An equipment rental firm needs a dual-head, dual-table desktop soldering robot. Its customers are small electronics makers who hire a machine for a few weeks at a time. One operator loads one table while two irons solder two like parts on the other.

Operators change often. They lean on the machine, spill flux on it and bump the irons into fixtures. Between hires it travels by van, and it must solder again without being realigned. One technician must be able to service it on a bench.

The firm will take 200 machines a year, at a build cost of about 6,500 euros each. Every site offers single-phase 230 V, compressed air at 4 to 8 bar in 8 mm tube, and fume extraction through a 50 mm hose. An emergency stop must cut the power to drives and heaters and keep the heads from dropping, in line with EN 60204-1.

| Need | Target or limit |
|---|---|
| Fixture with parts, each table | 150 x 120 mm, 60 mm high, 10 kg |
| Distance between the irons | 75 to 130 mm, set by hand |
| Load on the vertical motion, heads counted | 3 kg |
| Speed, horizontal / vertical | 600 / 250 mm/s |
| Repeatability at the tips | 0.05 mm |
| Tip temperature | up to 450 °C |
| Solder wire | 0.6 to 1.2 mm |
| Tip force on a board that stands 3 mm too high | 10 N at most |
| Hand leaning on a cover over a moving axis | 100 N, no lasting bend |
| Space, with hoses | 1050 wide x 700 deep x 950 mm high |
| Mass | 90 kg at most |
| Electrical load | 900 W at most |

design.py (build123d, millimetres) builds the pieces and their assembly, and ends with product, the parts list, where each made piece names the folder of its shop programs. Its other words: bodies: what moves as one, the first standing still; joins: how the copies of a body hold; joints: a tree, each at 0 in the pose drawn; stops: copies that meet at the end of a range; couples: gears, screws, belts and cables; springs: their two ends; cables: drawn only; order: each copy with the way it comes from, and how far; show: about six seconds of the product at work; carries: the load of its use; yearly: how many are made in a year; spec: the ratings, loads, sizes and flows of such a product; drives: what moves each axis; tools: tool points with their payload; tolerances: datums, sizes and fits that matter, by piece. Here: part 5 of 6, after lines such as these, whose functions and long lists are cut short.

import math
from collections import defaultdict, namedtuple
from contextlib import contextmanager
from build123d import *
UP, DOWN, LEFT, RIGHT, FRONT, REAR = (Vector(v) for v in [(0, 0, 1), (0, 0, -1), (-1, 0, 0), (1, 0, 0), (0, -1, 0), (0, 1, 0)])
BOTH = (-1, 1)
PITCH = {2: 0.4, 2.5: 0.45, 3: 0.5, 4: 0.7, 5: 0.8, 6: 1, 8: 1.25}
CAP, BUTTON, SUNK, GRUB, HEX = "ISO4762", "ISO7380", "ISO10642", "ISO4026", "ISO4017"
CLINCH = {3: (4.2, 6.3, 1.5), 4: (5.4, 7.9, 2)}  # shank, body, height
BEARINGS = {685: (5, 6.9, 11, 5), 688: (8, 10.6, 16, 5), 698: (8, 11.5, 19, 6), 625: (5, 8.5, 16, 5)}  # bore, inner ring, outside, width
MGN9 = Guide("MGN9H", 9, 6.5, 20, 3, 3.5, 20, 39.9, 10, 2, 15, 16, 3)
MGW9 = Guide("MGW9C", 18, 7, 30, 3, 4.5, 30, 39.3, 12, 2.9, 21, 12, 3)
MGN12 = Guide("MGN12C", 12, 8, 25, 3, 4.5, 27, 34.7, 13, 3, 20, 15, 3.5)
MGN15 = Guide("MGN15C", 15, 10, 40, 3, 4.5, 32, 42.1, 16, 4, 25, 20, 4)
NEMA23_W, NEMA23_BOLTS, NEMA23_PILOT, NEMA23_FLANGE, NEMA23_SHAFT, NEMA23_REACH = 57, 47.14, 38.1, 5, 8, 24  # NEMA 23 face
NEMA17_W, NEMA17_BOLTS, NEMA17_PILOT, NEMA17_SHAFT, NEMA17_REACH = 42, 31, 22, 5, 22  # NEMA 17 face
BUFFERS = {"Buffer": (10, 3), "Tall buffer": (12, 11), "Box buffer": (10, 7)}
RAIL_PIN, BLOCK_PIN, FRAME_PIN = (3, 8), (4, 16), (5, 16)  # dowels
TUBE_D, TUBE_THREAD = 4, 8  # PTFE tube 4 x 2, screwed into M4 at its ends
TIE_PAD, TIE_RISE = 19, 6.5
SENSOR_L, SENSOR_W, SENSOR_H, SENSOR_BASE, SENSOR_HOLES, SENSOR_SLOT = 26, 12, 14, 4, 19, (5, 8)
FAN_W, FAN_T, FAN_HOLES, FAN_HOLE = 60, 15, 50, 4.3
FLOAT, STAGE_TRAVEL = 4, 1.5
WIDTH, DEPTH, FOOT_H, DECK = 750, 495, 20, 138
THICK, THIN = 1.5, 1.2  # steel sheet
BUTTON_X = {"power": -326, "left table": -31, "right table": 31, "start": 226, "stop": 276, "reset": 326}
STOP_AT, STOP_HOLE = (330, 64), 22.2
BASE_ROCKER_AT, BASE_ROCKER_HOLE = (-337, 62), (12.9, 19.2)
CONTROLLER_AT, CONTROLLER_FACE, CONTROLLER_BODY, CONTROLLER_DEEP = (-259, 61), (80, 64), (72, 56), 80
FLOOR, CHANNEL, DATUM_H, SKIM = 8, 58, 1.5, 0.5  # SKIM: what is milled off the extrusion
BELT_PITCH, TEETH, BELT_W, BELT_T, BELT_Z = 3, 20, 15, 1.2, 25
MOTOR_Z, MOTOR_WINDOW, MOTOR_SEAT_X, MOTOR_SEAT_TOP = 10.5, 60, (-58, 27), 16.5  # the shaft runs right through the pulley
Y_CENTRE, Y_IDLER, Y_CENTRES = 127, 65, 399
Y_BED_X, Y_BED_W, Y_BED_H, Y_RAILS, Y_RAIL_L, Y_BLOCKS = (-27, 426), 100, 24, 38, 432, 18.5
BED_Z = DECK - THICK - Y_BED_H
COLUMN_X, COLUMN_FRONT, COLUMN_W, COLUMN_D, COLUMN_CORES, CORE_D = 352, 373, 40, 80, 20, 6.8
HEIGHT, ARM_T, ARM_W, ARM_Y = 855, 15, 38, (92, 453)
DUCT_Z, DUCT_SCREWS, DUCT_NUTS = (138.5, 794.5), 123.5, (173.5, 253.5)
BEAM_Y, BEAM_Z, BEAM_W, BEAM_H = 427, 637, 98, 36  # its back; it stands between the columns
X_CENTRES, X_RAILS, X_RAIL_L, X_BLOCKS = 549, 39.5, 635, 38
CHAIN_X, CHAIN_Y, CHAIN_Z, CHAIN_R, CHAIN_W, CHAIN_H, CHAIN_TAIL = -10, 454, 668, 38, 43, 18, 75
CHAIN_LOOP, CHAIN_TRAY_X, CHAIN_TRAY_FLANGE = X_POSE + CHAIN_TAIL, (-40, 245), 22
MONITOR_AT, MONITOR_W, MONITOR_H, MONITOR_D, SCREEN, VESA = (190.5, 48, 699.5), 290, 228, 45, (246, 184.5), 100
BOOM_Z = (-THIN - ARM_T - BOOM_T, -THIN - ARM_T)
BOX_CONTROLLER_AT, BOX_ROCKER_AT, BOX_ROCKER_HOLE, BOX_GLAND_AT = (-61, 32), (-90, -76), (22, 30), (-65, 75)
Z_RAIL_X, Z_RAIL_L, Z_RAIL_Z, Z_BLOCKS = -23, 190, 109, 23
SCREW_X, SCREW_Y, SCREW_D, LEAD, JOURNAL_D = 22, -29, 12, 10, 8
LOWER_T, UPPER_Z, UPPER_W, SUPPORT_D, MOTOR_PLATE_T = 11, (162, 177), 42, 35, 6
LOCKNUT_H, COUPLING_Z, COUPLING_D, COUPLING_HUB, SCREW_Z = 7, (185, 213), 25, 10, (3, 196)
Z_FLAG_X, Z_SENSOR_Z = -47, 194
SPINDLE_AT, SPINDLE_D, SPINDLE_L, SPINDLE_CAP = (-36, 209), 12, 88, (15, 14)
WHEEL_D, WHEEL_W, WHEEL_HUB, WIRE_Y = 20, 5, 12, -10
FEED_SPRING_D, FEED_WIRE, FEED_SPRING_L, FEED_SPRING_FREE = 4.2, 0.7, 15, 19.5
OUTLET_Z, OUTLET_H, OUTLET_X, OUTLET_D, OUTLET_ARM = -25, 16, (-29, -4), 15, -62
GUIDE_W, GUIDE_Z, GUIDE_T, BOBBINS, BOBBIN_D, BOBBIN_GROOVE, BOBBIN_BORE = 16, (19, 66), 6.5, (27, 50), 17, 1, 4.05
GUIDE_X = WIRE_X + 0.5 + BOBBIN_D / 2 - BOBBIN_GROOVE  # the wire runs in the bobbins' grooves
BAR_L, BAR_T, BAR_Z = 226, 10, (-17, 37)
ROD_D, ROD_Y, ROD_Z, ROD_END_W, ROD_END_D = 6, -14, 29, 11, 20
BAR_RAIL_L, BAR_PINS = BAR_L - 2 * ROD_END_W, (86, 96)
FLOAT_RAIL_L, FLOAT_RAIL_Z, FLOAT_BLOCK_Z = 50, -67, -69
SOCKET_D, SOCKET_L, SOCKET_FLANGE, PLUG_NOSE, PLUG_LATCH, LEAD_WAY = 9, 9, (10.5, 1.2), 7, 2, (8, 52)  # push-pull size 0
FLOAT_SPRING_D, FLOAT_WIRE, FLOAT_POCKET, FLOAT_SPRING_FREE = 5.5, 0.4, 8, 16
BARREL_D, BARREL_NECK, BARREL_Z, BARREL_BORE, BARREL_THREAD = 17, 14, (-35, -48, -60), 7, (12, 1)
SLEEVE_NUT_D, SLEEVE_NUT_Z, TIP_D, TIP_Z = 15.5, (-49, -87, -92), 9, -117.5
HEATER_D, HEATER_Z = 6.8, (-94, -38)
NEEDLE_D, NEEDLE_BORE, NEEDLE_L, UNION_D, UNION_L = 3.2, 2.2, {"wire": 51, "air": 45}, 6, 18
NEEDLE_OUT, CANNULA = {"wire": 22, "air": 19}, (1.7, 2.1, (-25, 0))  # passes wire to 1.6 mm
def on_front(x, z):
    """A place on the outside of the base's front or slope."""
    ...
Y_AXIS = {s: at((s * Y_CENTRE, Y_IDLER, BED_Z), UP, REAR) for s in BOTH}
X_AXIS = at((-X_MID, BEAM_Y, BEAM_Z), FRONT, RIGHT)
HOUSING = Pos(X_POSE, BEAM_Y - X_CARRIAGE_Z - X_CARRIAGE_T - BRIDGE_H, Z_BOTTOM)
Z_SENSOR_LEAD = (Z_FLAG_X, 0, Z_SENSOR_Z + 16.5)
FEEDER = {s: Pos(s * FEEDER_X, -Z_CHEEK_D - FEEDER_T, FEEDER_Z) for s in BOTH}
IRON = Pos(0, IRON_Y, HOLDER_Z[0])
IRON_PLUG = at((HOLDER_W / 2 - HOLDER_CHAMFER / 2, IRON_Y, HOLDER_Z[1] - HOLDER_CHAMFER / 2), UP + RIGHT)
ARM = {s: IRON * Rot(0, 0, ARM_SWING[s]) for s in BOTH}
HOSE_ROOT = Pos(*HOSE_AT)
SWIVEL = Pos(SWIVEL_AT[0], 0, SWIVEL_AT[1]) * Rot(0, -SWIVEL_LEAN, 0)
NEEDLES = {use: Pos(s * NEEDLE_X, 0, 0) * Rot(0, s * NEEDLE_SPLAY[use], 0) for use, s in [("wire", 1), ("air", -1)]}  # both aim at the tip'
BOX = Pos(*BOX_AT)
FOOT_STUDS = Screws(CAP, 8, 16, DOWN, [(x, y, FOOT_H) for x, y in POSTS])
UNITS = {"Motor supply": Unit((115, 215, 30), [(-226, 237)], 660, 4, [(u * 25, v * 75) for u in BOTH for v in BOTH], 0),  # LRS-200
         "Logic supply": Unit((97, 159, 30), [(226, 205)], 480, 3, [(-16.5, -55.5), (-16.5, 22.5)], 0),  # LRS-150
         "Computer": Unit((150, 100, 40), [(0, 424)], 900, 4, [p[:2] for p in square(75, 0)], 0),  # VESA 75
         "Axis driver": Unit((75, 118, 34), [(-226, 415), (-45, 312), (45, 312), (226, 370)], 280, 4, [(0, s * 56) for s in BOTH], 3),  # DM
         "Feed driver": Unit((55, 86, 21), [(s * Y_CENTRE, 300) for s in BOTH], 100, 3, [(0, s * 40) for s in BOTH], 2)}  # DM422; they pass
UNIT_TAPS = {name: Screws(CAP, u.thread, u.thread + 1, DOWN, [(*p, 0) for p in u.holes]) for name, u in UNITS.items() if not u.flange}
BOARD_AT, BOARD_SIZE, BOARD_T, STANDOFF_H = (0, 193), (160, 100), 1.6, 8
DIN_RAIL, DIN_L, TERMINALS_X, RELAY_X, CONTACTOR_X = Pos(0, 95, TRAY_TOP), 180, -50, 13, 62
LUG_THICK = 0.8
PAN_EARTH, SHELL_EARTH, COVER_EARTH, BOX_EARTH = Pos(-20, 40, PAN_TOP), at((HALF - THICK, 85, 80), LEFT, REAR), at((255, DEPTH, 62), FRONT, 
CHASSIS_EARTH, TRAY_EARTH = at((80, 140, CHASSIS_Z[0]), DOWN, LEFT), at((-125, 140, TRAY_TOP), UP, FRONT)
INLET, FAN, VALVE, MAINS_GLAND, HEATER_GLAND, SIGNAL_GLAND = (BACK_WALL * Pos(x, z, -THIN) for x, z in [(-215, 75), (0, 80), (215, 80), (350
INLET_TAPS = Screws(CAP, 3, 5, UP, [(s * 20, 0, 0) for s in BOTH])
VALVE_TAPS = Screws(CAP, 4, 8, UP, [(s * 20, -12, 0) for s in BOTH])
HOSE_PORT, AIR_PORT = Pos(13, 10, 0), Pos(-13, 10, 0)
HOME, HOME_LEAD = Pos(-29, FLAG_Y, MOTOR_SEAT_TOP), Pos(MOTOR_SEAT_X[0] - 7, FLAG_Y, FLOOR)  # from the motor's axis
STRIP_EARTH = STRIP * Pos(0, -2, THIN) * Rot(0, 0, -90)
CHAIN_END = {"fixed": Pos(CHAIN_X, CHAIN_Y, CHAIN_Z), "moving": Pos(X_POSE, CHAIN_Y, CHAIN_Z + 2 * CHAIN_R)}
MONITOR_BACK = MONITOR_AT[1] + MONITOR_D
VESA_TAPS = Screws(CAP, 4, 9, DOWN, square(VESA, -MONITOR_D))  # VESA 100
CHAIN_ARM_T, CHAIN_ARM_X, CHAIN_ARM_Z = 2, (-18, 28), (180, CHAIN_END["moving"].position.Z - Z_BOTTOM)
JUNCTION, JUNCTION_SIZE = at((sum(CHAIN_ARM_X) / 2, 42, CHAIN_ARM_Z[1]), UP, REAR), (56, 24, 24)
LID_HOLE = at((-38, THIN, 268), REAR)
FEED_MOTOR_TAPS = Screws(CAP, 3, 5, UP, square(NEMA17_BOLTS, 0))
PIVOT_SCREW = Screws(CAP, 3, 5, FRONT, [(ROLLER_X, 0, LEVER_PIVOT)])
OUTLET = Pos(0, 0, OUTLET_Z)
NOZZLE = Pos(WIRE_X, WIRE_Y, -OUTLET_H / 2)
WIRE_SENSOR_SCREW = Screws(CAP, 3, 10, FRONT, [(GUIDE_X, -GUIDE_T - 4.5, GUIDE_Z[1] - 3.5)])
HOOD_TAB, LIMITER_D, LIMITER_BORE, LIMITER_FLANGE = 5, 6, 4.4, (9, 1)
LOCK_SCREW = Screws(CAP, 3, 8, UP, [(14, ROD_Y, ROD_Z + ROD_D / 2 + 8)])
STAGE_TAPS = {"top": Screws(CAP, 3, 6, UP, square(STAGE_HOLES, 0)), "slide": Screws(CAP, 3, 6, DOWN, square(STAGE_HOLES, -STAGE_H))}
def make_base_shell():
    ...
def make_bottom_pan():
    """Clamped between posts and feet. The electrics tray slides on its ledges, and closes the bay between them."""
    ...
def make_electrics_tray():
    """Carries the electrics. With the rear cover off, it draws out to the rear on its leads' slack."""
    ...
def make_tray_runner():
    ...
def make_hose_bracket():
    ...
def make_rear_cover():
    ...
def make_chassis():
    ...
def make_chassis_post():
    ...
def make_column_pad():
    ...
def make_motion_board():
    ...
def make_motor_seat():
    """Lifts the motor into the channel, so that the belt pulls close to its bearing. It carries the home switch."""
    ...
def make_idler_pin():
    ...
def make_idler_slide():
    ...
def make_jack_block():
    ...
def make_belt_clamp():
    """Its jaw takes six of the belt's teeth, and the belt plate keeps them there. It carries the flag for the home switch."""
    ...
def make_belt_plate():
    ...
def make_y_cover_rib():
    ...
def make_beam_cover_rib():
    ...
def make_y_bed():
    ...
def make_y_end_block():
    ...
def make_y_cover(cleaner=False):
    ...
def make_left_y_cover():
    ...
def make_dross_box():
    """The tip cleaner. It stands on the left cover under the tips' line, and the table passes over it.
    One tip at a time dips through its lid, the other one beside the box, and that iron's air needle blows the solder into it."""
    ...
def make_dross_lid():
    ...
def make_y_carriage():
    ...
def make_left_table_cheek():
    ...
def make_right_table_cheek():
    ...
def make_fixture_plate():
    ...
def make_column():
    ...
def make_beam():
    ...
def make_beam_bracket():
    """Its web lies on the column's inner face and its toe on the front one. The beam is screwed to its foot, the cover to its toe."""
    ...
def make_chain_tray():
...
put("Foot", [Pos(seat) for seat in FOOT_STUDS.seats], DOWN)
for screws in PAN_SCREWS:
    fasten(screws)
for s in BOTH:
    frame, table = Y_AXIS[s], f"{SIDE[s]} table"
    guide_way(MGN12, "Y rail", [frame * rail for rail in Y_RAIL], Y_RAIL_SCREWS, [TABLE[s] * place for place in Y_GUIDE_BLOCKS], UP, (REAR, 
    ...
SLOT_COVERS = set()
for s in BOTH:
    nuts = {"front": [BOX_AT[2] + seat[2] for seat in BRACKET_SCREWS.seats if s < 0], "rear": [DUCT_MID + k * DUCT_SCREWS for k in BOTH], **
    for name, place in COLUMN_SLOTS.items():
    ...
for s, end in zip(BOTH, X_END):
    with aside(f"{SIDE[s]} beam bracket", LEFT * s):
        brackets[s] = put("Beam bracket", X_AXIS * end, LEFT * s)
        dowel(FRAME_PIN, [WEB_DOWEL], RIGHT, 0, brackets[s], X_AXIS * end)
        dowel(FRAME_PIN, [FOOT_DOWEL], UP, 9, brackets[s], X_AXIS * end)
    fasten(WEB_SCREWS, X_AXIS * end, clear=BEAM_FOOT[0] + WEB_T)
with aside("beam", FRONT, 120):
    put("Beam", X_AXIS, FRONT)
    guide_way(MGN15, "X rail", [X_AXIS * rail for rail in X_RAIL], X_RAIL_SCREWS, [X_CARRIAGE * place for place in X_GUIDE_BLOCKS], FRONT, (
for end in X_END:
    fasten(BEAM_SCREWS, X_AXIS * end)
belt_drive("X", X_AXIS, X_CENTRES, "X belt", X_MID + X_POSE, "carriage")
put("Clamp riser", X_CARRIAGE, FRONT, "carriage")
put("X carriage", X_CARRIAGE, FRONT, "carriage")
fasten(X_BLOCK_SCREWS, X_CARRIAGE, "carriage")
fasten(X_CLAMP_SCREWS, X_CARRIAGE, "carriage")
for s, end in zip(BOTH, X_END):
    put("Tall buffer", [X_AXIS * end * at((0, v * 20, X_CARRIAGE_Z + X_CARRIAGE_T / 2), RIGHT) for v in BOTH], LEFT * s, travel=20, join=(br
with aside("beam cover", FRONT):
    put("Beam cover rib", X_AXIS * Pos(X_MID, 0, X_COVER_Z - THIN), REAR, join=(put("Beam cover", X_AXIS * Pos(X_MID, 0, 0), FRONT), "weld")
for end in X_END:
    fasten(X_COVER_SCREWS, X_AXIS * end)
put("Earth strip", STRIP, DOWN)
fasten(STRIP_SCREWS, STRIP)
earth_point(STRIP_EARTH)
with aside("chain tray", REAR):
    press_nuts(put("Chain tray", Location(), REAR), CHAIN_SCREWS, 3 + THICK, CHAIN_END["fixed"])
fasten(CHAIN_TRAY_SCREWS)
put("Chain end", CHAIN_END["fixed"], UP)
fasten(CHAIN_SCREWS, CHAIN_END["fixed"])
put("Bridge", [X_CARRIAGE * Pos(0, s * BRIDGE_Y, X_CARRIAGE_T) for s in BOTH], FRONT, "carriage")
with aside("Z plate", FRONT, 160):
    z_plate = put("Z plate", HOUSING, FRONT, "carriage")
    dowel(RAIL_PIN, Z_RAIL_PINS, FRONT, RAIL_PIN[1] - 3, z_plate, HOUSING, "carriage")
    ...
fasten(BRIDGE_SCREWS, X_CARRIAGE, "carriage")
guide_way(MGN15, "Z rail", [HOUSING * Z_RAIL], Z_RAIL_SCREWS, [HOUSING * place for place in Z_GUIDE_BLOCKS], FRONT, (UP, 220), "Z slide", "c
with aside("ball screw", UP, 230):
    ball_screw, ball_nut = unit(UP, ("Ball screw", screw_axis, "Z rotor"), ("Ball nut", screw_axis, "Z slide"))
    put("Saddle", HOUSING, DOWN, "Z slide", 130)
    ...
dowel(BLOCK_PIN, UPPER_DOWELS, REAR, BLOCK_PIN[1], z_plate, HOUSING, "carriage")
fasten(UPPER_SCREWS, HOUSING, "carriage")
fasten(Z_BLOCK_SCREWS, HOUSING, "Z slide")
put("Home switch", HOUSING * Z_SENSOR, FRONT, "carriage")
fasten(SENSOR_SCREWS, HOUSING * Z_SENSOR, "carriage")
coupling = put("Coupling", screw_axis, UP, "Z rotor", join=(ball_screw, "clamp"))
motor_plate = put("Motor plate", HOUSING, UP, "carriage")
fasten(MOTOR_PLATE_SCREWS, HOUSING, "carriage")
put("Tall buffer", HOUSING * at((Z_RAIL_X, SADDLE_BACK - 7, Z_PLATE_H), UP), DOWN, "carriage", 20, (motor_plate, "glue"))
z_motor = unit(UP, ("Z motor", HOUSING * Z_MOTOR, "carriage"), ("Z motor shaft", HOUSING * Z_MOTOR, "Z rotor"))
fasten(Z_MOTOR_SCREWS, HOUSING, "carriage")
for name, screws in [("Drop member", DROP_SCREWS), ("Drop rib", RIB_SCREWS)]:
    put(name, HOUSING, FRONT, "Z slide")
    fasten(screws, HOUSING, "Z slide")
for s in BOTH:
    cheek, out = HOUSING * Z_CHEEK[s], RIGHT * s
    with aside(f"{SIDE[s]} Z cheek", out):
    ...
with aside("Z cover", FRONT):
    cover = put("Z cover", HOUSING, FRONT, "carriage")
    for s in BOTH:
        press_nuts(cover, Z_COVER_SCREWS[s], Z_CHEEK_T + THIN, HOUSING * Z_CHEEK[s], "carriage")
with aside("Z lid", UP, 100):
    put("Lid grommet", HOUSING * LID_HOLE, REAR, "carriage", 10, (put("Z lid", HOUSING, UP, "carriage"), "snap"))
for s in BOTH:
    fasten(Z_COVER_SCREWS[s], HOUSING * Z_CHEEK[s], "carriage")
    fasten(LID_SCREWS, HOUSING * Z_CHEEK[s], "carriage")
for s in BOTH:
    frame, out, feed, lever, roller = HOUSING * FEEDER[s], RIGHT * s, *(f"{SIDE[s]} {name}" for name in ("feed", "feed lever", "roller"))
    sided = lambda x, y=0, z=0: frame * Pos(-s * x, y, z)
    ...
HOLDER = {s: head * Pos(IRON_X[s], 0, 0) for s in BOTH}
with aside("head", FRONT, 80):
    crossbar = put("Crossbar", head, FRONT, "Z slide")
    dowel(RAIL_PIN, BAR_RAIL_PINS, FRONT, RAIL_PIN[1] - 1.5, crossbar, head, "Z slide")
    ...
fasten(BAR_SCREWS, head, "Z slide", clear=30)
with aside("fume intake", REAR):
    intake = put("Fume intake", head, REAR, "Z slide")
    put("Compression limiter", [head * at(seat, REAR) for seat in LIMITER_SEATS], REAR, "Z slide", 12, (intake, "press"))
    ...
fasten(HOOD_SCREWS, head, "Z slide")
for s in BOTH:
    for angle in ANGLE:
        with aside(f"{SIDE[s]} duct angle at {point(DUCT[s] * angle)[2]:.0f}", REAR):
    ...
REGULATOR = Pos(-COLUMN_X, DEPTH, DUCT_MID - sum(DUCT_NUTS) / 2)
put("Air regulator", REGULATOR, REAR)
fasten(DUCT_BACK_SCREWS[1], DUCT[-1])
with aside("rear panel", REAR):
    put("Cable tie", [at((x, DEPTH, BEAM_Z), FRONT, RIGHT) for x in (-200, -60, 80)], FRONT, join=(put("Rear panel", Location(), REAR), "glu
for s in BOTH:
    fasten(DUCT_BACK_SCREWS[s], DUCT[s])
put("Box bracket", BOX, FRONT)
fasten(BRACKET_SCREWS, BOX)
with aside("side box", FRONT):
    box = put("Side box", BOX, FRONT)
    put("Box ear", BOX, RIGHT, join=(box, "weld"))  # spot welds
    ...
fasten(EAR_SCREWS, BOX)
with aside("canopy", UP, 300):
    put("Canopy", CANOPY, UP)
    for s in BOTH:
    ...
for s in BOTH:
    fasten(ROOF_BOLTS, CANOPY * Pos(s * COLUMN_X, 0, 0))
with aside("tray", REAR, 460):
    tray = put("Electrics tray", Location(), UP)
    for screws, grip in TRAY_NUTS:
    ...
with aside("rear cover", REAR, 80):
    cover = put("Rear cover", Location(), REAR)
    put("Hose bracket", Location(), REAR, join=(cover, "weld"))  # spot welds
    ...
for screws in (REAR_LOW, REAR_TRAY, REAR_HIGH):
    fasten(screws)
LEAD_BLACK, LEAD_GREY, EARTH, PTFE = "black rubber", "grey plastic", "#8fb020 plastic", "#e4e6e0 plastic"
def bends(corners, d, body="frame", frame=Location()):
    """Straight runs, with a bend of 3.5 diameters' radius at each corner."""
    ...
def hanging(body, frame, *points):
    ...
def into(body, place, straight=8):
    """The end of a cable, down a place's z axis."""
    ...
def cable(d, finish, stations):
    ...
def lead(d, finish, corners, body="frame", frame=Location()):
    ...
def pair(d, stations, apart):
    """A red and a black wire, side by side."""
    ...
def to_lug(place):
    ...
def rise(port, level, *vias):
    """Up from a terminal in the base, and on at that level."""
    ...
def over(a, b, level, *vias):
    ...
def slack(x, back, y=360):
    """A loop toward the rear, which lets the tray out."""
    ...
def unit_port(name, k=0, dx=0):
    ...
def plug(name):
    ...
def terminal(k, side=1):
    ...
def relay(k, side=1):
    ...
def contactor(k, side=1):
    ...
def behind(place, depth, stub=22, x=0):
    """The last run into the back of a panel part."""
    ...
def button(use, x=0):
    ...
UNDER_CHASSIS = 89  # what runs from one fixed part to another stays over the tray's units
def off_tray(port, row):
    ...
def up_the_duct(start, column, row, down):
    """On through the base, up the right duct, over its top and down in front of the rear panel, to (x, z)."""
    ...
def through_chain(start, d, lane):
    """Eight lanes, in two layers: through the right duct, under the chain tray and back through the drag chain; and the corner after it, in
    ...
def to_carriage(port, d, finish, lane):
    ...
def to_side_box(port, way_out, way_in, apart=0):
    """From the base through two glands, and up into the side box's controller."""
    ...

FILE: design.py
lead(4, LEAD_BLACK, [(BOX_ROCKER_AT[0], 17, BOX_ROCKER_AT[1]), (BOX_ROCKER_AT[0], 60, BOX_ROCKER_AT[1]), (BOX_ROCKER_AT[0], 60, 4)], frame=BOX)
lead(3, EARTH, rise(terminal(-2, -1), 74, point(TRAY_EARTH, (32, 0, 0))) + to_lug(TRAY_EARTH))
lead(3, EARTH, rise(terminal(3), 78, *slack(-17, -110), (-110, 40), point(PAN_EARTH, (32, 0, 0))) + to_lug(PAN_EARTH))
lead(3, EARTH, rise(terminal(2, -1), point(CHASSIS_EARTH)[2] - LUG_THICK - 2.5, *slack(-28, 15, 330), (15, point(CHASSIS_EARTH)[1])) + to_lug(CHASSIS_EARTH)[1:])
lead(3, EARTH, rise(terminal(-1, -1), 94, *slack(170, 352), (352, 117)) + to_lug(SHELL_EARTH))
lead(3, EARTH, rise(terminal(3), 74, (-17, 150), (120, 290), (300, 380), (300, 465)) + to_lug(COVER_EARTH))
lead(3, EARTH, [point(BOX, (-40, 55, z)) for z in (BOX_CONTROLLER_AT[1] - CONTROLLER_BODY[1] / 2, -25)] + to_lug(BOX * BOX_EARTH))
sx, _, sz = to_lug(STRIP_EARTH)[0]
lead(3, EARTH, up_the_duct(rise(terminal(0, -1), 75, (-50, 160), (100, 290)), 0, 3, (126, BEAM_Z)) + [(100, DEPTH - TIE_RISE, BEAM_Z), (sx, DEPTH - TIE_RISE, BEAM_Z), (sx, 462, BEAM_Z), (sx, 462, sz)] + to_lug(STRIP_EARTH)[1:])

# supplies, drivers and computer
DRIVERS = [("Axis driver", k) for k in range(4)] + [("Feed driver", k) for k in range(2)]
lead(5, LEAD_BLACK, over(unit_port("Motor supply", 0, 30), contactor(-1), 90))
for k, driver in enumerate(DRIVERS):
    lead(4, LEAD_BLACK, over(unit_port(*DRIVERS[k - 1], -8), unit_port(*driver, -16), 66) if k else over(contactor(1), unit_port(*driver, -16), 86, (-100, 250)))
    lead(4, LEAD_GREY, over(plug(f"driver {k + 1}"), unit_port(*driver, 4), 72 + 4 * (k % 2)))
lead(4, LEAD_BLACK, over(unit_port("Logic supply", 0, 15), plug("supply"), 66))
lead(4, LEAD_BLACK, over(unit_port("Logic supply"), unit_port("Computer", 0, 55), 76))
lead(3, LEAD_BLACK, over(unit_port("Logic supply", 0, -15), relay(0), 82, (100, 145)))
lead(3, LEAD_BLACK, over(relay(0, -1), contactor(-1, -1), 84))
lead(4, LEAD_GREY, over(plug("serial"), unit_port("Computer", 0, -35), 70))
lead(4, LEAD_GREY, over(plug("relay"), relay(2), 86))
lead(3, LEAD_GREY, over(plug("brake supply"), relay(0, -1), 96))
under_arm = HEIGHT + BOOM_Z[1] - TIE_RISE
lead(6, LEAD_BLACK, up_the_duct(off_tray(unit_port("Computer", 0, 40), 0), 0, 0, (0, 0))[:-2] + [(305, 454, DUCT_Z[1] + 24), (310, 395, under_arm), (COLUMN_X, 345, under_arm), (COLUMN_X, 210, under_arm), (336, 180, 785), (364, 125, 735), (380, 114, 680), (300, 114, 680), (300, MONITOR_BACK, 680)])

# controls, sensors, valves and fan
lead(4, LEAD_GREY, rise(relay(2, -1), 92, *slack(185, 296)) + [(296, 125, 80)] + behind(on_front(*STOP_AT), 42, 16))
lead(3, LEAD_GREY, rise(relay(1, -1), 96, *slack(200, 280, 345)) + button("reset", 2.5))
lead(4, LEAD_GREY, rise(plug("panel"), 92, (-52, 345), (-95, 345), (-95, 100), (-31, 100)) + button("left table", -2.5))
for a, b in zip(list(BUTTON_X)[1:], list(BUTTON_X)[2:]):
    lead(4, LEAD_GREY, button(a, 2.5)[::-1] + button(b, -2.5))
lead(3, LEAD_GREY, rise(plug("right heat"), 70, (44, 330), (-165, 330), (-165, 190)) + behind(on_front(*CONTROLLER_AT) * Pos(0, 9, 0), CONTROLLER_DEEP, 40, 28))
lead(4, LEAD_GREY, to_side_box(rise(plug("left heat"), 78, (30, 260), (SIGNAL_GLAND.position.X, 330), (SIGNAL_GLAND.position.X, 400)), SIGNAL_GLAND, BOX_SIGNAL_GLAND, 8))
pair(1.4, bends(rise(plug("fan"), 80, (FAN.position.X, 440)) + [point(FAN, (0, 0, -FAN_T + 1))], 3), RIGHT * 4 + REAR * 2.5)
lead(4, LEAD_GREY, rise(plug("valves"), 72, (VALVE.position.X, 400)) + [point(VALVE, (0, -8, -46))])


def to_home(motor, below):
    return [point(motor * HOME_LEAD, (-1.2, 0, z)) for z in (-below, MOTOR_SEAT_TOP - FLOOR + 6)] + [point(motor * HOME, (-SENSOR_L / 2, 0, 2.2))]


for s, k in [(-1, 0), (1, 3)]:
    motor = Y_AXIS[s] * Pos(Y_CENTRES, 0, 0)
    socket = motor * Pos(-NEMA23_W / 2 - 7, 0, MOTOR_Z - 67)
    lead(6, LEAD_BLACK, rise(unit_port("Axis driver", k, 24), 84, (s * 175, 250), (s * Y_CENTRE, 250), (s * Y_CENTRE, 340)) + [point(socket, (x, 0, 0)) for x in (-30, 0)])
    lead(4, LEAD_GREY, rise(plug(f"{Y_NAME[s]} home"), 90) + to_home(motor, BED_Z + FLOOR - 90))

# gantry
motor = X_AXIS * Pos(X_CENTRES, 0, 0)
socket, (hx, _, hz) = point(motor, (-NEMA23_W / 2 - 7, 0, MOTOR_Z - 67)), to_home(motor, 0)[0]
lead(6, LEAD_BLACK, up_the_duct(off_tray(unit_port("Axis driver", 2, 24), 1), 0, 1, (socket[0] - 23, BEAM_Z)) + [socket])
lead(4, LEAD_GREY, up_the_duct(off_tray(plug("X home"), 2), 0, 2, (hx, hz)) + to_home(motor, 0)[1:])
to_carriage(unit_port("Axis driver", 1, 24), 6, LEAD_BLACK, 0)
to_carriage(plug("carriage"), 6, LEAD_GREY, 1)
for k in range(2):
    to_carriage(unit_port("Feed driver", k, 16), 5, LEAD_BLACK, 2 + k)
for s in BOTH:  # the drag chain, without its links
    cable(24, "black plastic", [(body, Vector(point(CHAIN_END[end], (x, s * (CHAIN_W - 24) / 2, 12))), way) for body, end, x, way in [
        ("frame", "fixed", 20, RIGHT), ("frame", "fixed", CHAIN_LOOP - CHAIN_X, RIGHT), ("carriage", "moving", CHAIN_TAIL, LEFT), ("carriage", "moving", 20, LEFT)]])


# carriage and head, in the Z housing's frame
def off_junction(k, level):
    return [point(JUNCTION, (15 - 6 * k, 0, JUNCTION_SIZE[2])), point(JUNCTION, (15 - 6 * k, 0, level - CHAIN_ARM_Z[1]))]


def down_the_side(x, z, y=None):
    """Down beside the Z housing, and forward to that y."""
    return [(x, 8, z), (x, 7, 172)] + [(x, y, 132)] * (y is not None)


lx, _, lz = LID_HOLE.position
lead(6, LEAD_BLACK, off_junction(0, lz) + [(lx, 30, lz), (lx, SCREW_Y, lz), (SCREW_X - NEMA23_W / 2 - 7, SCREW_Y, lz)], "carriage", HOUSING)
lead(4, LEAD_GREY, off_junction(5, 240) + [(Z_FLAG_X, 20, 240), (Z_FLAG_X, 20, Z_SENSOR_LEAD[2]), (Z_FLAG_X, -10, Z_SENSOR_LEAD[2]), (Z_FLAG_X, -14, Z_SENSOR_Z + SENSOR_L / 2 + 1)], "carriage", HOUSING)
LOOPS = {  # each hangs from its feeder, on the carriage, and ends on its iron
    -1: {"heater": ([(-168, -80, 4), (-206, -90, -55)], [(-223, -96, -147), (-186, -104, -193), (-145, -118, -205), (-103, -136, -180), (-72, -148, -140), (-46, -157, -109), (-16, -143, -98)]),
         "air": ([(-186, -80, 15), (-226, -88, -41)], [(-234, -96, -115), (-213, -102, -169), (-171, -110, -215)]),
         "wire": ([(-128, -82, -29), (-166, -88, -49), (-209, -94, -77)], [(-226, -96, -128), (-203, -105, -173), (-163, -112, -206)])},
    1: {"heater": ([(152, -80, -5), (148, -92, -57)], [(139, -95, -101), (118, -104, -119), (94, -139, -128), (105, -158, -127), (125, -156, -119), (130, -136, -111), (115, -119, -109)]),  # one turn of slack for the Z stroke
        "air": ([(169, -80, -5), (172, -88, -50)], [(148, -104, -108), (104, -134, -137), (56, -148, -162), (6, -152, -196)]),
        "wire": ([(120, -82, -31), (124, -94, -75)], [(119, -114, -131), (87, -136, -151), (55, -144, -169), (16, -146, -201)])}}
for s in BOTH:
    iron, feeder = f"{SIDE[s]} iron", lambda x, y, z: point(FEEDER[s], (-s * x, y, z))
    loop = lambda use: hanging("carriage", HOUSING, *LOOPS[s][use][0]) + hanging(iron, HOUSING, *LOOPS[s][use][1])
    guide = lambda use, x, y: [feeder(OUTLET_HOLES[use] + x * k, -OUTLET_D / 2 + y * k, OUTLET_Z + 70 * k) for k in (1, -0.07)]
    union = lambda use: into(iron, HOLDER[s] * ARM[s] * SWIVEL * NEEDLES[use] * Pos(0, 0, NEEDLE_OUT[use] + UNION_L - 6 - TUBE_THREAD), 14)
    round_the_back = lambda corners, x, y: corners + [(corners[-1][0], 50 if s < 0 else 8, corners[-1][2])] + down_the_side(s * x, corners[-1][2], y)
    lead(5, LEAD_BLACK, off_junction(1 + (s > 0), 252) + down_the_side(s * 83, 252, -24) + [feeder(0, 44, 52), feeder(0, 44, NEMA17_W / 2 + 5)], "carriage", HOUSING)
    sensor = feeder(GUIDE_X + GUIDE_W / 2, WIRE_Y, WIRE_SENSOR_SCREW.seats[0][2])
    lead(4, LEAD_GREY, off_junction(3 + (s > 0), 245) + down_the_side(s * 66, 245) + [(s * 66, -20, sensor[2]), (s * 66, *sensor[1:]), sensor], "carriage", HOUSING)
    if s < 0:
        x = HEATER_GLAND.position.X
        start = to_side_box([], HEATER_GLAND, BOX_HEATER_GLAND)[::-1] + [(x, 405, UNDER_CHASSIS)]
    else:
        start = behind(on_front(*CONTROLLER_AT), CONTROLLER_DEEP, 24, 12)[::-1] + [(-200, 190, UNDER_CHASSIS)]
    stations, corners = through_chain(start, 5, 4 + (s > 0))
    cable(5, LEAD_BLACK, stations + bends(round_the_back(corners, 71, -44) + [feeder(-24, 24, 64)] + guide("heater", -3, -5), 5, "carriage", HOUSING) + loop("heater") + into(iron, HOLDER[s] * IRON_PLUG * Pos(0, 0, 10), 24))
    elbow = IRON_PLUG.position - (RIGHT + UP) * IRON_PLUG.position.X
    pair(1.4, bends([point(IRON_PLUG, (0, 0, -SOCKET_L)), elbow, point(IRON, (0, 0, HEATER_Z[1]))], 1.4, iron, HOLDER[s]), REAR * 1.8)
    stations, corners = through_chain([point(VALVE, (9 * s, 9, z)) for z in (-22, -80)] + [(-150, 400, UNDER_CHASSIS)], TUBE_D, 6 + (s > 0))
    cable(TUBE_D, PTFE, stations + bends(round_the_back(corners, 77, -36) + [feeder(-32, 32, 60)] + guide("air", 7, 8), TUBE_D, "carriage", HOUSING) + loop("air") + union("air"))
    nozzle = [("carriage", Vector(point(HOUSING, feeder(*(OUTLET * NOZZLE * Pos(0, 0, z)).position))), DOWN) for z in (NOZZLE_Z[0] + TUBE_THREAD, NOZZLE_Z[0] - 3)]
    cable(TUBE_D, PTFE, nozzle + loop("wire") + union("wire"))
lead(8, LEAD_BLACK, [point(REGULATOR, (0, 28, -25)), point(REGULATOR, (0, 28, -60)), (-475, 530, 162), (-330, 585, 95), point(VALVE * AIR_PORT, (0, 0, 90)), point(VALVE * AIR_PORT, (0, 0, 2))])
lead(6, LEAD_BLACK, [point(HOSE_ROOT, (0, 0, z)) for z in (-4, -83)] + [point(VALVE * HOSE_PORT, p) for p in [(0, -45, 66), (0, 0, 66), (0, 0, 2)]])


# ================================================================ parts list
def thread(male, d, pitch, a, b):
    return {"male": male, "d": d, "pitch": pitch, "from": [round(v, 3) for v in Vector(a)], "to": [round(v, 3) for v in Vector(b)]}


def axial(male, d, pitch, z0, z1):
    return [thread(male, d, pitch, (0, 0, z0), (0, 0, z1))]


def listed(taps):
    return [thread(False, taps.d, PITCH[taps.d], seat, Vector(seat) - taps.way * taps.length) for seat in taps.seats]


def bought(text, finish, grams, threads=None, material=None):
    return {"bought": text, "finish": finish, "grams": grams, **({"threads": threads} if threads else {}), **({"material": material} if material else {})}


PAINT, SILVER, BLACK = "#cfd0d6 paint", "aluminium", "black plastic"
MADE = {
    ("steel DC01", PAINT): ["Base shell", "Rear cover", "Y cover", "Left Y cover", "Y cover rib", "Beam cover", "Beam cover rib", "Earth strip", "Duct", "Rear panel", "Canopy", "Handset shelf", "Monitor bracket", "Side box", "Side box back", "Z cover", "Z lid", "Left wing", "Right wing"],
    ("mild steel S235", PAINT): ["Box ear", "Hose bracket"],
    ("galvanised steel DX51D", "zinc steel"): ["Bottom pan", "Electrics tray", "Tray runner", "Duct angle", "Chain tray", "Chain arm", "Bearing cap", "Belt plate"],
    ("stainless steel 304", "stainless steel"): ["Dross box", "Dross lid", "Box bracket", "Wire needle", "Air needle", "Needle union", "Bell lining"],
    ("aluminium 6063-T6", "#12a5d2 anodised aluminium"): ["Column"],
    ("aluminium 6063-T6", SILVER): ["Y bed", "Beam"],
    ("aluminium 6061-T6", SILVER): [
        "Chassis", "Chassis post", "Column pad", "Motor seat", "Idler slide", "Jack block", "Belt clamp", "Y end block", "Y carriage", "Left table cheek", "Right table cheek", "Fixture plate", "Beam bracket", "X carriage",
        "Clamp riser", "Bridge", "Canopy arm", "Monitor boom", "Z plate", "Lower support", "Upper support", "Motor plate", "Saddle", "Drop member", "Drop rib", "Z cheek", "Spindle cap", "Left feeder plate", "Right feeder plate", "Feed lever",
        "Spring seat", "Outlet block", "Guide bar", "Crossbar", "Rod end", "Left trolley", "Right trolley", "Stage bracket", "Stage angle", "Iron back", "Right iron back", "Float lug", "Iron holder", "Arm clamp", "Needle link", "Needle swivel"],
    ("stainless steel 303", "stainless steel"): ["Spool spindle", "Feed nozzle", "Wire bobbin", "Thumb nut"],
    ("stainless steel 303", "steel"): ["Iron barrel", "Sleeve nut"],
    ("alloy steel 42CrMo4", "blackened steel"): ["Idler pin"],
    ("stainless steel 420", "stainless steel"): ["Feed wheel"],
    ("spring steel", "steel"): ["Feed spring", "Float spring"],
    ("PPS-GF40", "#4a4440 plastic"): ["Iron sleeve"],
    ("PA12", BLACK): ["Fume intake"],
    ("FR4", "green plastic"): ["Motion board"]}
OWN_THREADS = {
    "Spool spindle": axial(True, 6, 1, SPINDLE_L + 9, SPINDLE_L + 2.5), "Spindle cap": axial(False, 6, 1, 0, SPINDLE_CAP[1]),
    "Feed nozzle": axial(True, 5, 0.8, 10, 2), "Outlet block": [thread(False, 5, 0.8, NOZZLE.position, NOZZLE.position + UP * OUTLET_H)],
    "Iron barrel": axial(True, *BARREL_THREAD, BARREL_Z[2], BARREL_Z[1] - 2.5), "Sleeve nut": axial(False, *BARREL_THREAD, SLEEVE_NUT_Z[0], SLEEVE_NUT_Z[0] - 13)}


def make_feed_spring():
    return make_ring(FEED_SPRING_D - 2 * FEED_WIRE, FEED_SPRING_D, (0, FEED_SPRING_L))


def make_float_spring():
    return make_ring(FLOAT_SPRING_D - 2 * FLOAT_WIRE, FLOAT_SPRING_D, (0, FLOAT + FLOAT_POCKET))


GUIDES = {"Y": (MGN12, Y_RAIL_L, 280, 34), "X": (MGN15, X_RAIL_L, 680, 59), "Z": (MGN15, Z_RAIL_L, 200, 59), "Head": (MGN9, BAR_RAIL_L, 78, 26), "Float": (MGW9, FLOAT_RAIL_L, 45, 40)}
AXIS_MOTOR, Z_MOTOR_TEXT, FEED_MOTOR_TEXT = "stepper motor NEMA 23 x 76, 1.9 N m, 3 A", "stepper motor NEMA 23 x 56, 1.2 N m, 3 A, with 24 V power-off brake", "stepper motor NEMA 17 x 40, 0.4 N m, 1.5 A"
LIT_BUTTONS = {"Lit button": "momentary push button 19 mm with 24 V ring light, 2 A", "Power button": "latching push button 19 mm with ring light, 250 V 10 A"}
BALL_SCREW_TEXT, MONITOR_TEXT = "ball screw 12 x 10 with flanged nut, ends machined", "touch monitor 12.1 inch, 24 V 15 W, VESA 100"
STAGE_TEXT = "micrometer stage 40 x 40 with lock screw, 0.01 mm a division"
CONTROLLER_TEXT = "soldering temperature controller 230 V 200 W, 48 V output, 100 to 450 C, with ready contact and over-temperature cut-out, for {} mm panel"
BOUGHT = {
    **{f"{axis} rail": bought(f"linear guide {g.name}, rail {length}", "steel", grams, material="steel") for axis, (g, length, grams, _) in GUIDES.items()},
    **{f"{axis} guide block": bought(f"linear guide {g.name}, rail {length}", "steel", grams, listed(block_taps(g)), "steel") for axis, (g, length, _, grams) in GUIDES.items()},
    "Axis motor": bought(AXIS_MOTOR, "black paint", 1080), "Axis motor shaft": bought(AXIS_MOTOR, "steel", 17),
    "Z motor": bought(Z_MOTOR_TEXT, "black paint", 1080), "Z motor shaft": bought(Z_MOTOR_TEXT, "steel", 17),
    "Feed motor": bought(FEED_MOTOR_TEXT, "black paint", 275, listed(FEED_MOTOR_TAPS)), "Feed motor shaft": bought(FEED_MOTOR_TEXT, "steel", 6),
    "Pulley": bought("timing pulley HTD 3M, 20 teeth, 15 wide, without hub, bore 8", SILVER, 11, listed(PULLEY_TAP), "aluminium"),
    "Idler": bought("toothed idler pulley HTD 3M, 20 teeth, 15 wide, bored for two 685", SILVER, 9, material="aluminium"),
    **{f"{axis} belt": bought(f"timing belt HTD 3M x 15, polyurethane with steel cord, welded endless, {2 * centres + TEETH * BELT_PITCH} long", "black rubber", grams) for axis, centres, grams in [("Y", Y_CENTRES, 30), ("X", X_CENTRES, 40)]},
    "Ball screw": bought(BALL_SCREW_TEXT, "steel", 150, axial(True, JOURNAL_D, 1, UPPER_Z[1] + LOCKNUT_H + 0.5, UPPER_Z[1]), "steel"), "Ball nut": bought(BALL_SCREW_TEXT, "steel", 140, material="steel"),
    "Locknut": bought("bearing locknut M8 x 1 with collar", "blackened steel", 7, axial(False, JOURNAL_D, 1, 0, LOCKNUT_H), "steel"),
    "Coupling": bought("flexible slit coupling D25 L28, clamp hubs, bores 8 and 8, 2 N m, 0.2 mm of offset", SILVER, 30, material="aluminium"),
    "Home switch": bought("slotted optical switch 24 V NPN, 5 mm slot", BLACK, 4), "Wire sensor": bought("optical wire motion sensor 24 V NPN, 3 mm bore", "grey plastic", 5),
    "Pivot screw": bought("shoulder screw 4 x 6.6, M3", "steel", 2, axial(True, 3, 0.5, 0, -PIVOT_SCREW.length), "steel"),
    "Heater": bought("soldering heater 48 V 200 W with thermocouple", "stainless steel", 8), "Tip": bought("soldering tip, iron-plated copper", "#5a5650 paint", 20, material="copper"),
    "Iron plug": bought("push-pull plug size 0, 5 poles, 6.5 A, for 5 mm cable", "chrome", 10), "Iron socket": bought("push-pull socket size 0, 5 poles, 6.5 A, plain shank", "chrome", 2.5),
    "Trim stage": bought(STAGE_TEXT, "black anodised aluminium", 50, listed(STAGE_TAPS["top"])), "Trim slide": bought(STAGE_TEXT, "black anodised aluminium", 45, listed(STAGE_TAPS["slide"])), "Trim micrometer": bought(STAGE_TEXT, "steel", 35),
    "Compression limiter": bought(f"flanged compression limiter for M4, knurled brass sleeve {LIMITER_D} x {HOOD_TAB}", "brass", 1, material="brass"),
    "Cannula": bought("cannula 14 G thin wall x 25", "stainless steel", 0.24, material="stainless steel"),
    "Fan": bought("fan 60 x 15, 24 V 2 W", BLACK, 40), "Fan nut": {"bought": "ISO4032 M4"}, "Lining nut": {"bought": "ISO4032 M4"},
    **{name: bought(text, "stainless steel", 20, axial(True, 19, 1, 0, -14)) for name, text in {"Button": "momentary push button 19 mm, two contacts, 24 V 2 A", **LIT_BUTTONS}.items()},
    **{f"{name} light": bought(text, "#20e0a0 plastic", 0.1) for name, text in LIT_BUTTONS.items()}, "Dark button light": bought(LIT_BUTTONS["Lit button"], "#1c2422 plastic", 0.1),
    "Lock screw": bought("socket screw M3 x 8 with brass tip", "steel", 1, axial(True, LOCK_SCREW.d, PITCH[LOCK_SCREW.d], 0, -LOCK_SCREW.length), "steel"),
    "Edge grommet": bought("edge grommet strip for 1.5 mm sheet, 113 long", "black rubber", 2, material="rubber"),
    **{name: bought(f"cable tie {length} long on an adhesive mount 19 x 19", "white plastic", 2) for name, length in [("Cable tie", 100), ("Bundle tie", 150)]},
    "Earth lug": bought("ring terminal M4, 1.5 mm2", "tin", 1, material="copper"),
    "Toothed washer": bought("toothed lock washer DIN 6797 A 4.3", "zinc steel", 0.2, material="steel"),
    "Lid grommet": bought("rubber grommet for a 14 mm hole in 1.2 mm sheet", "black rubber", 1, material="rubber"), "Lead grommet": bought("rubber grommet for an 8 mm hole in 3 mm plate", "black rubber", 0.3, material="rubber"),
    "Button nut": bought("panel nut M19 x 1", "steel", 3, axial(False, 19, 1, 0, 3)),
    "Emergency stop": bought("emergency stop button 22 mm, 2 NC, 24 V 3 A", "#7a1020 plastic", 45, axial(True, 22, 1, 0, -14)), "Emergency stop nut": bought("panel nut M22 x 1", "steel", 5, axial(False, 22, 1, 0, 4)),
    "Base rocker": bought("rocker switch 13 x 19, 250 V 10 A", BLACK, 4), "Box rocker": bought("lit rocker switch 22 x 30, 250 V 16 A", "#c8201a plastic", 12),
    **{f"{where} controller": bought(CONTROLLER_TEXT.format(t), "#55565c plastic", 620) for where, t in [("Base", THICK), ("Box", THIN)]},
    **{f"{where} controller glass": bought(CONTROLLER_TEXT.format(t), "#0c0e10 plastic", 15) for where, t in [("Base", THICK), ("Box", THIN)]},
    "Monitor": bought(MONITOR_TEXT, "#1c1c1e paint", 2500, listed(VESA_TAPS)), "Monitor glass": bought(MONITOR_TEXT, "#b8c6e6 plastic", 230),
    **{name: bought(text, finish, UNITS[name].grams, name in UNIT_TAPS and listed(UNIT_TAPS[name])) for name, text, finish in [
        ("Motor supply", "power supply LRS-200, 230 V to 36 V 212 W", SILVER), ("Logic supply", "power supply LRS-150, 230 V to 24 V 150 W", SILVER), ("Computer", "fanless PC 24 V 25 W, VESA 75", "dark grey paint"),
        ("Axis driver", "stepper driver DM542, 20 to 50 V, 4.2 A", "black paint"), ("Feed driver", "stepper driver DM422, 18 to 40 V, 2.2 A", "black paint")]},
    "DIN rail": bought(f"DIN rail TS 35 x 7.5 x {DIN_L}", "zinc steel", 63, material="steel"), "Contactor": bought("mini contactor, 24 V coil, 3 poles 20 A at 60 V DC, with mirror contact", "grey plastic", 220),

    "Safety relay": bought("safety relay 24 V, 3 NO 230 V 8 A", "yellow plastic", 280), "Terminal block": bought("DIN terminal block, 12 ways with earth, 230 V 20 A", "grey plastic", 150),
    "Mains inlet": bought("IEC C14 inlet with filter and 6.3 A fuse, 230 V, M3 inserts", BLACK, 90, listed(INLET_TAPS)), "Carriage terminals": bought("double-deck plug block, 2 x 12 ways at 3.5 mm, 160 V 8 A", "green plastic", 40),
    "Air valve": bought("solenoid valve block, three valves 24 V 2 W each, 0.8 MPa", SILVER, 220, listed(VALVE_TAPS)),
    "Air regulator": bought("air regulator 0.05 to 0.8 MPa for 8 mm tube, on its plate", BLACK, 220), "Jointed hose": bought("jointed air hose 1/4 inch with nozzle and bulkhead M10 x 1", "#1c1c8c plastic", 25, axial(True, 10, 1, 0, -9)),
    "Chain end": bought("drag chain 18 x 37, R38, end link", BLACK, 20), "Foot": bought("rubber machine foot 40 x 20 with M8 x 16 stud", "black rubber", 45, axial(True, 8, 1.25, 0, FOOT_STUDS.length)),
    "Slot nut M5": bought("T-slot nut M5, slot 8", "zinc steel", 14, [thread(False, 5, PITCH[5], (0, 1, 0), (0, 10.8, 0))], "steel"),
    **{f"Slot cover {n}": bought(f"slot cover strip, slot 8, {n} long", "#8c8c98 plastic", n // 45, material="PVC") for n in sorted(SLOT_COVERS)},
    **{f"Bearing {n} {ring} ring": {"bought": f"BEARING {n}"} for n in BEARINGS for ring in ("outer", "inner")},
    **{f"Clinch nut M{d}": {"bought": f"CLINCH M{d}"} for d in CLINCH}, **{f"Dowel {size}": {"bought": f"ISO2338 {size}"} for size in ("3x8", "4x16", "5x16", "4x36", "4x40")},
    "Standoff": {"bought": f"STANDOFF M3x{STANDOFF_H}"}, "E-clip": {"bought": "DIN6799 4"}, "Gland": {"bought": "GLAND M12"}, "Gland nut": {"bought": "ISO4035 M12x1.5"}, "Hose nut": {"bought": "ISO4035 M10x1"},
    **{name: {"bought": f"FOOT {d}x{height}"} for name, (d, height) in BUFFERS.items()},
    "Spacing rod": {"bought": f"ROD M{ROD_D}x{BAR_L}", "finish": "blackened steel"},
    "Earth stud": {"bought": "STUD M4x10"}, "Earth nut": {"bought": "ISO4032 M4"},
    **{name: {"bought": f"{kind} M{d}x{length}" + " with thread lock patch" * (kind == BUTTON)} for name, (kind, d, length) in SCREW_KINDS.items()}}


def placed(name, piece):
    return [place * piece for place in PLACES[name]]


if __name__ == "__main__":
    assembly = Compound(children=[
        *placed("Chassis", make_chassis()),  # Chassis
        *placed("Chassis post", make_chassis_post()),  # Chassis post
        *placed("Foot", make_foot()),  # Foot
        *placed("Toothed washer", make_ring(4.3, 8, (0, LUG_THICK))),  # Toothed washer
        *placed("Earth lug", make_earth_lug()),  # Earth lug
        *placed("Dowel 5x16", make_dowel(*FRAME_PIN)),  # Dowel 5x16
        *placed("Dowel 4x16", make_dowel(*BLOCK_PIN)),  # Dowel 4x16
        *placed("Dowel 3x8", make_dowel(*RAIL_PIN)),  # Dowel 3x8
        *placed("Y bed", make_y_bed()),  # Y bed
        *placed("Motor seat", make_motor_seat()),  # Motor seat
        *placed("Y rail", make_rail(*GUIDES["Y"][:2])),  # Y rail
        *placed("Y guide block", make_guide_block(GUIDES["Y"][0])),  # Y guide block
        *placed("Axis motor", make_axis_stator()),  # Axis motor
        *placed("Axis motor shaft", make_motor_shaft(NEMA23_SHAFT, NEMA23_REACH)),  # Axis motor shaft
        *placed("Pulley", make_pulley()),  # Pulley
        *placed("Idler slide", make_idler_slide()),  # Idler slide
        *placed("Idler pin", make_idler_pin()),  # Idler pin
        *placed("Idler", make_idler()),  # Idler
        *placed("Bearing 685 outer ring", make_bearing_ring(685, outer=True)),  # Bearing 685 outer ring
        *placed("Bearing 685 inner ring", make_bearing_ring(685, outer=False)),  # Bearing 685 inner ring
        *placed("E-clip", make_e_clip()),  # E-clip
        *placed("Jack block", make_jack_block()),  # Jack block
        *placed("Home switch", make_home_switch()),  # Home switch
        *placed("Y belt", make_belt(Y_CENTRES)),  # Y belt
        *placed("Belt clamp", make_belt_clamp()),  # Belt clamp
        *placed("Belt plate", make_belt_plate()),  # Belt plate
        *placed("Column pad", make_column_pad()),  # Column pad
        *placed("Base shell", make_base_shell()),  # Base shell
        *placed("Clinch nut M4", make_clinch_nut(4)),  # Clinch nut M4
        *placed("Earth stud", make_ring(0, 4, (0, 10))),  # Earth stud
        *placed("Earth nut", make_panel_nut(4, 7, 3.2)),  # Earth nut
        *placed("Edge grommet", make_edge_grommet()),  # Edge grommet
        *placed("Power button", make_button()),  # Power button
        *placed("Power button light", make_ring(13, 17, (1, 2))),  # Power button light
        *placed("Button nut", make_panel_nut(19, 22, 3)),  # Button nut
        *placed("Button", make_button()),  # Button
        *placed("Lit button", make_button()),  # Lit button
        *placed("Lit button light", make_ring(13, 17, (1, 2))),  # Lit button light
        *placed("Dark button light", make_ring(13, 17, (1, 2))),  # Dark button light
        *placed("Emergency stop", make_stop_button()),  # Emergency stop
        *placed("Emergency stop nut", make_panel_nut(22, 26, 4)),  # Emergency stop nut
        *placed("Base rocker", make_rocker([v - 0.2 for v in BASE_ROCKER_HOLE], THICK)),  # Base rocker
        *placed("Base controller", make_controller(THICK)),  # Base controller
        *placed("Base controller glass", make_controller_glass()),  # Base controller glass
        *placed("Column", make_column()),  # Column
        *placed("Bottom pan", make_bottom_pan()),  # Bottom pan
        *placed("Tray runner", make_tray_runner()),  # Tray runner
        *placed("Electrics tray", make_electrics_tray()),  # Electrics tray
        *placed("Standoff", make_ring(3, CLINCH[3][0], (0, STANDOFF_H))),  # Standoff
        *placed("Motor supply", make_unit("Motor supply")),  # Motor supply
        *placed("Logic supply", make_unit("Logic supply")),  # Logic supply
        *placed("Computer", make_unit("Computer")),  # Computer
        *placed("Axis driver", make_unit("Axis driver")),  # Axis driver
        *placed("Feed driver", make_unit("Feed driver")),  # Feed driver
        *placed("Motion board", make_motion_board()),  # Motion board
        *placed("DIN rail", make_din_rail()),  # DIN rail
        *placed("Safety relay", make_din_unit(45, 70, 62)),  # Safety relay
        *placed("Contactor", make_din_unit(45, 70, 62)),  # Contactor
        *placed("Terminal block", make_din_unit(74, 50, 45)),  # Terminal block
        *placed("Rear cover", make_rear_cover()),  # Rear cover
        *placed("Hose bracket", make_hose_bracket()),  # Hose bracket
        *placed("Mains inlet", make_inlet()),  # Mains inlet
        *placed("Fan", make_fan()),  # Fan
        *placed("Fan nut", make_panel_nut(4, 7, 3.2)),  # Fan nut
        *placed("Air valve", make_valve()),  # Air valve
        *placed("Gland", make_gland()),  # Gland
        *placed("Gland nut", make_panel_nut(12, 18, 6)),  # Gland nut
        *placed("Y carriage", make_y_carriage()),  # Y carriage
        *placed("Y end block", make_y_end_block()),  # Y end block
        *placed("Buffer", make_buffer(*BUFFERS["Buffer"])),  # Buffer
        *placed("Y cover", make_y_cover()),  # Y cover
        *placed("Left Y cover", make_left_y_cover()),  # Left Y cover
        *placed("Y cover rib", make_y_cover_rib()),  # Y cover rib
        *placed("Dross box", make_dross_box()),  # Dross box
        *placed("Dross lid", make_dross_lid()),  # Dross lid
        *placed("Jointed hose", make_jointed_hose()),  # Jointed hose
        *placed("Hose nut", make_panel_nut(10, 16, 5)),  # Hose nut
        *placed("Right table cheek", make_right_table_cheek()),  # Right table cheek
        *placed("Left table cheek", make_left_table_cheek()),  # Left table cheek
        *placed("Fixture plate", make_fixture_plate()),  # Fixture plate
        *placed("Dowel 4x36", make_dowel(4, 36)),  # Dowel 4x36
        *placed("Slot nut M5", make_slot_nut(5)),  # Slot nut M5
        *placed("Slot cover 110", make_slot_cover(110)),  # Slot cover 110
        *placed("Slot cover 155", make_slot_cover(155)),  # Slot cover 155
        *placed("Slot cover 428", make_slot_cover(428)),  # Slot cover 428
        *placed("Slot cover 453", make_slot_cover(453)),  # Slot cover 453
        *placed("Slot cover 700", make_slot_cover(700)),  # Slot cover 700
        *placed("Beam", make_beam()),  # Beam
        *placed("Beam bracket", make_beam_bracket()),  # Beam bracket
        *placed("Chain tray", make_chain_tray()),  # Chain tray
        *placed("X rail", make_rail(*GUIDES["X"][:2])),  # X rail
        *placed("X guide block", make_guide_block(GUIDES["X"][0])),  # X guide block
        *placed("X belt", make_belt(X_CENTRES)),  # X belt
        *placed("Clamp riser", make_clamp_riser()),  # Clamp riser
        *placed("X carriage", make_x_carriage()),  # X carriage
        *placed("Beam cover", make_beam_cover()),  # Beam cover
        *placed("Beam cover rib", make_beam_cover_rib()),  # Beam cover rib
        *placed("Earth strip", make_earth_strip()),  # Earth strip
        *placed("Chain end", make_chain_end()),  # Chain end
        *placed("Bridge", make_bridge()),  # Bridge
        *placed("Z plate", make_z_plate()),  # Z plate
        *placed("Lower support", make_lower_support()),  # Lower support
        *placed("Bearing 688 outer ring", make_bearing_ring(688, outer=True)),  # Bearing 688 outer ring
        *placed("Bearing 688 inner ring", make_bearing_ring(688, outer=False)),  # Bearing 688 inner ring
        *placed("Chain arm", make_chain_arm()),  # Chain arm
        *placed("Clinch nut M3", make_clinch_nut(3)),  # Clinch nut M3
        *placed("Carriage terminals", make_junction()),  # Carriage terminals
        *placed("Z rail", make_rail(*GUIDES["Z"][:2])),  # Z rail
        *placed("Z guide block", make_guide_block(GUIDES["Z"][0])),  # Z guide block
        *placed("Ball screw", make_ball_screw()),  # Ball screw
        *placed("Ball nut", make_ball_nut()),  # Ball nut
        *placed("Saddle", make_saddle()),  # Saddle
        *placed("Upper support", make_upper_support()),  # Upper support
        *placed("Bearing 698 outer ring", make_bearing_ring(698, outer=True)),  # Bearing 698 outer ring
        *placed("Bearing 698 inner ring", make_bearing_ring(698, outer=False)),  # Bearing 698 inner ring
        *placed("Bearing cap", make_bearing_cap()),  # Bearing cap
        *placed("Locknut", make_locknut()),  # Locknut
        *placed("Coupling", make_coupling()),  # Coupling
        *placed("Motor plate", make_motor_plate()),  # Motor plate
        *placed("Tall buffer", make_buffer(*BUFFERS["Tall buffer"])),  # Tall buffer
        *placed("Z motor", make_axis_stator(56, brake=26)),  # Z motor
        *placed("Z motor shaft", make_motor_shaft(NEMA23_SHAFT, NEMA23_REACH)),  # Z motor shaft
        *placed("Drop member", make_drop_member()),  # Drop member
        *placed("Drop rib", make_drop_rib()),  # Drop rib
        *placed("Z cheek", make_z_cheek()),  # Z cheek
        *placed("Spool spindle", make_spool_spindle()),  # Spool spindle
        *placed("Spindle cap", make_spindle_cap()),  # Spindle cap
        *placed("Z cover", make_z_cover()),  # Z cover
        *placed("Z lid", make_z_lid()),  # Z lid
        *placed("Lid grommet", make_grommet(9, 14, THIN)),  # Lid grommet
        *placed("Left feeder plate", make_left_feeder_plate()),  # Left feeder plate
        *placed("Feed motor", make_feed_stator()),  # Feed motor
        *placed("Feed motor shaft", make_motor_shaft(NEMA17_SHAFT, NEMA17_REACH)),  # Feed motor shaft
        *placed("Feed wheel", make_feed_wheel()),  # Feed wheel
        *placed("Feed lever", make_feed_lever()),  # Feed lever
        *placed("Pivot screw", make_pivot_screw()),  # Pivot screw
        *placed("Bearing 625 outer ring", make_bearing_ring(625, outer=True)),  # Bearing 625 outer ring
        *placed("Bearing 625 inner ring", make_bearing_ring(625, outer=False)),  # Bearing 625 inner ring
        *placed("Feed spring", make_feed_spring()),  # Feed spring
        *placed("Spring seat", make_spring_seat()),  # Spring seat
        *placed("Outlet block", make_outlet_block()),  # Outlet block
        *placed("Lead grommet", make_grommet(5.8, 8, OUTLET_ARM_T)),  # Lead grommet
        *placed("Feed nozzle", make_feed_nozzle()),  # Feed nozzle
        *placed("Guide bar", make_guide_bar()),  # Guide bar
        *placed("Wire bobbin", make_wire_bobbin()),  # Wire bobbin
        *placed("Wire sensor", make_wire_sensor()),  # Wire sensor
        *placed("Left wing", make_left_wing()),  # Left wing
        *placed("Right feeder plate", make_right_feeder_plate()),  # Right feeder plate
        *placed("Right wing", make_right_wing()),  # Right wing
        *placed("Crossbar", make_crossbar()),  # Crossbar
        *placed("Head rail", make_rail(*GUIDES["Head"][:2])),  # Head rail
        *placed("Head guide block", make_guide_block(GUIDES["Head"][0])),  # Head guide block
        *placed("Left trolley", make_left_trolley()),  # Left trolley
        *placed("Thumb nut", make_thumb_nut()),  # Thumb nut
        *placed("Right trolley", make_right_trolley()),  # Right trolley
        *placed("Rod end", make_rod_end()),  # Rod end
        *placed("Spacing rod", make_ring(0, ROD_D, (-BAR_L, 0))),  # Spacing rod
        *placed("Lock screw", make_screw(*LOCK_SCREW[:3])),  # Lock screw
        *placed("Iron back", make_iron_back()),  # Iron back
        *placed("Right iron back", make_right_iron_back()),  # Right iron back
        *placed("Stage bracket", make_stage_bracket()),  # Stage bracket
        *placed("Stage angle", make_stage_angle()),  # Stage angle
        *placed("Trim stage", make_trim_stage()),  # Trim stage
        *placed("Trim slide", make_trim_slide()),  # Trim slide
        *placed("Trim micrometer", make_trim_micrometer()),  # Trim micrometer
        *placed("Float lug", make_float_lug()),  # Float lug
        *placed("Float rail", make_rail(*GUIDES["Float"][:2])),  # Float rail
        *placed("Float guide block", make_guide_block(GUIDES["Float"][0])),  # Float guide block
        *placed("Float spring", make_float_spring()),  # Float spring
        *placed("Iron holder", make_iron_holder()),  # Iron holder
        *placed("Iron socket", make_iron_socket()),  # Iron socket
        *placed("Iron plug", make_iron_plug()),  # Iron plug
        *placed("Iron barrel", make_iron_barrel()),  # Iron barrel
        *placed("Iron sleeve", make_iron_sleeve()),  # Iron sleeve
        *placed("Arm clamp", make_arm_clamp()),  # Arm clamp
        *placed("Heater", make_heater()),  # Heater
        *placed("Tip", make_tip()),  # Tip
        *placed("Sleeve nut", make_sleeve_nut()),  # Sleeve nut
        *placed("Needle swivel", make_needle_swivel()),  # Needle swivel
        *placed("Wire needle", make_wire_needle()),  # Wire needle
        *placed("Needle union", make_needle_union()),  # Needle union
        *placed("Cannula", make_ring(*CANNULA)),  # Cannula
        *placed("Air needle", make_air_needle()),  # Air needle
        *placed("Needle link", make_needle_link()),  # Needle link
        *placed("Dowel 4x40", make_dowel(4, 40)),  # Dowel 4x40
        *placed("Fume intake", make_fume_intake()),  # Fume intake
        *placed("Compression limiter", make_compression_limiter()),  # Compression limiter
        *placed("Bell lining", make_bell_lining()),  # Bell lining
        *placed("Lining nut", make_panel_nut(4, 7, 3.2)),  # Lining nut
        *placed("Duct angle", make_duct_angle()),  # Duct angle
        *placed("Duct", make_duct()),  # Duct
        *placed("Bundle tie", make_cable_tie(22, 33)),  # Bundle tie
        *placed("Air regulator", make_regulator()),  # Air regulator
        *placed("Rear panel", make_rear_panel()),  # Rear panel
        *placed("Cable tie", make_cable_tie(7, 7)),  # Cable tie
        *placed("Box bracket", make_box_bracket()),  # Box bracket
        *placed("Side box", make_side_box()),  # Side box
        *placed("Box ear", make_box_ear()),  # Box ear
        *placed("Box rocker", make_rocker(BOX_ROCKER_HOLE, THIN)),  # Box rocker
        *placed("Box controller", make_controller(THIN)),  # Box controller
        *placed("Box controller glass", make_controller_glass()),  # Box controller glass
        *placed("Side box back", make_side_box_back()),  # Side box back
        *placed("Box buffer", make_buffer(*BUFFERS["Box buffer"])),  # Box buffer
        *placed("Canopy", make_canopy()),  # Canopy
        *placed("Canopy arm", make_canopy_arm()),  # Canopy arm
        *placed("Monitor boom", make_monitor_boom()),  # Monitor boom
        *placed("Handset shelf", make_handset_shelf()),  # Handset shelf
        *placed("Monitor bracket", make_monitor_bracket()),  # Monitor bracket
        *placed("Monitor", make_monitor()),  # Monitor
        *placed("Monitor glass", make_pane(SCREEN, (-4, -2))),  # Monitor glass
        *placed("Countersunk screw M3x6", make_screw(SUNK, 3, 6)),  # Countersunk screw M3x6
        *placed("Countersunk screw M3x12", make_screw(SUNK, 3, 12)),  # Countersunk screw M3x12
        *placed("Countersunk screw M4x16", make_screw(SUNK, 4, 16)),  # Countersunk screw M4x16
        *placed("Hex screw M3x25", make_screw(HEX, 3, 25)),  # Hex screw M3x25
        *placed("Set screw M3x3", make_screw(GRUB, 3, 3)),  # Set screw M3x3
        *placed("Set screw M3x4", make_screw(GRUB, 3, 4)),  # Set screw M3x4
        *placed("Set screw M3x5", make_screw(GRUB, 3, 5)),  # Set screw M3x5
        *placed("Set screw M3x8", make_screw(GRUB, 3, 8)),  # Set screw M3x8
        *placed("Set screw M4x4", make_screw(GRUB, 4, 4)),  # Set screw M4x4
        *placed("Set screw M4x8", make_screw(GRUB, 4, 8)),  # Set screw M4x8
        *placed("Cap screw M2.5x10", make_screw(CAP, 2.5, 10)),  # Cap screw M2.5x10
        *placed("Cap screw M3x5", make_screw(CAP, 3, 5)),  # Cap screw M3x5
        *placed("Cap screw M3x6", make_screw(CAP, 3, 6)),  # Cap screw M3x6
        *placed("Cap screw M3x8", make_screw(CAP, 3, 8)),  # Cap screw M3x8
        *placed("Cap screw M3x10", make_screw(CAP, 3, 10)),  # Cap screw M3x10
        *placed("Cap screw M3x12", make_screw(CAP, 3, 12)),  # Cap screw M3x12
        *placed("Cap screw M3x14", make_screw(CAP, 3, 14)),  # Cap screw M3x14
        *placed("Cap screw M3x16", make_screw(CAP, 3, 16)),  # Cap screw M3x16
        *placed("Cap screw M3x20", make_screw(CAP, 3, 20)),  # Cap screw M3x20
        *placed("Cap screw M3x25", make_screw(CAP, 3, 25)),  # Cap screw M3x25
        *placed("Cap screw M4x10", make_screw(CAP, 4, 10)),  # Cap screw M4x10
        *placed("Cap screw M4x12", make_screw(CAP, 4, 12)),  # Cap screw M4x12
        *placed("Cap screw M4x16", make_screw(CAP, 4, 16)),  # Cap screw M4x16
        *placed("Cap screw M4x20", make_screw(CAP, 4, 20)),  # Cap screw M4x20
        *placed("Cap screw M5x10", make_screw(CAP, 5, 10)),  # Cap screw M5x10
        *placed("Cap screw M5x16", make_screw(CAP, 5, 16)),  # Cap screw M5x16
        *placed("Cap screw M5x20", make_screw(CAP, 5, 20)),  # Cap screw M5x20
        *placed("Cap screw M5x25", make_screw(CAP, 5, 25)),  # Cap screw M5x25
        *placed("Cap screw M6x20", make_screw(CAP, 6, 20)),  # Cap screw M6x20
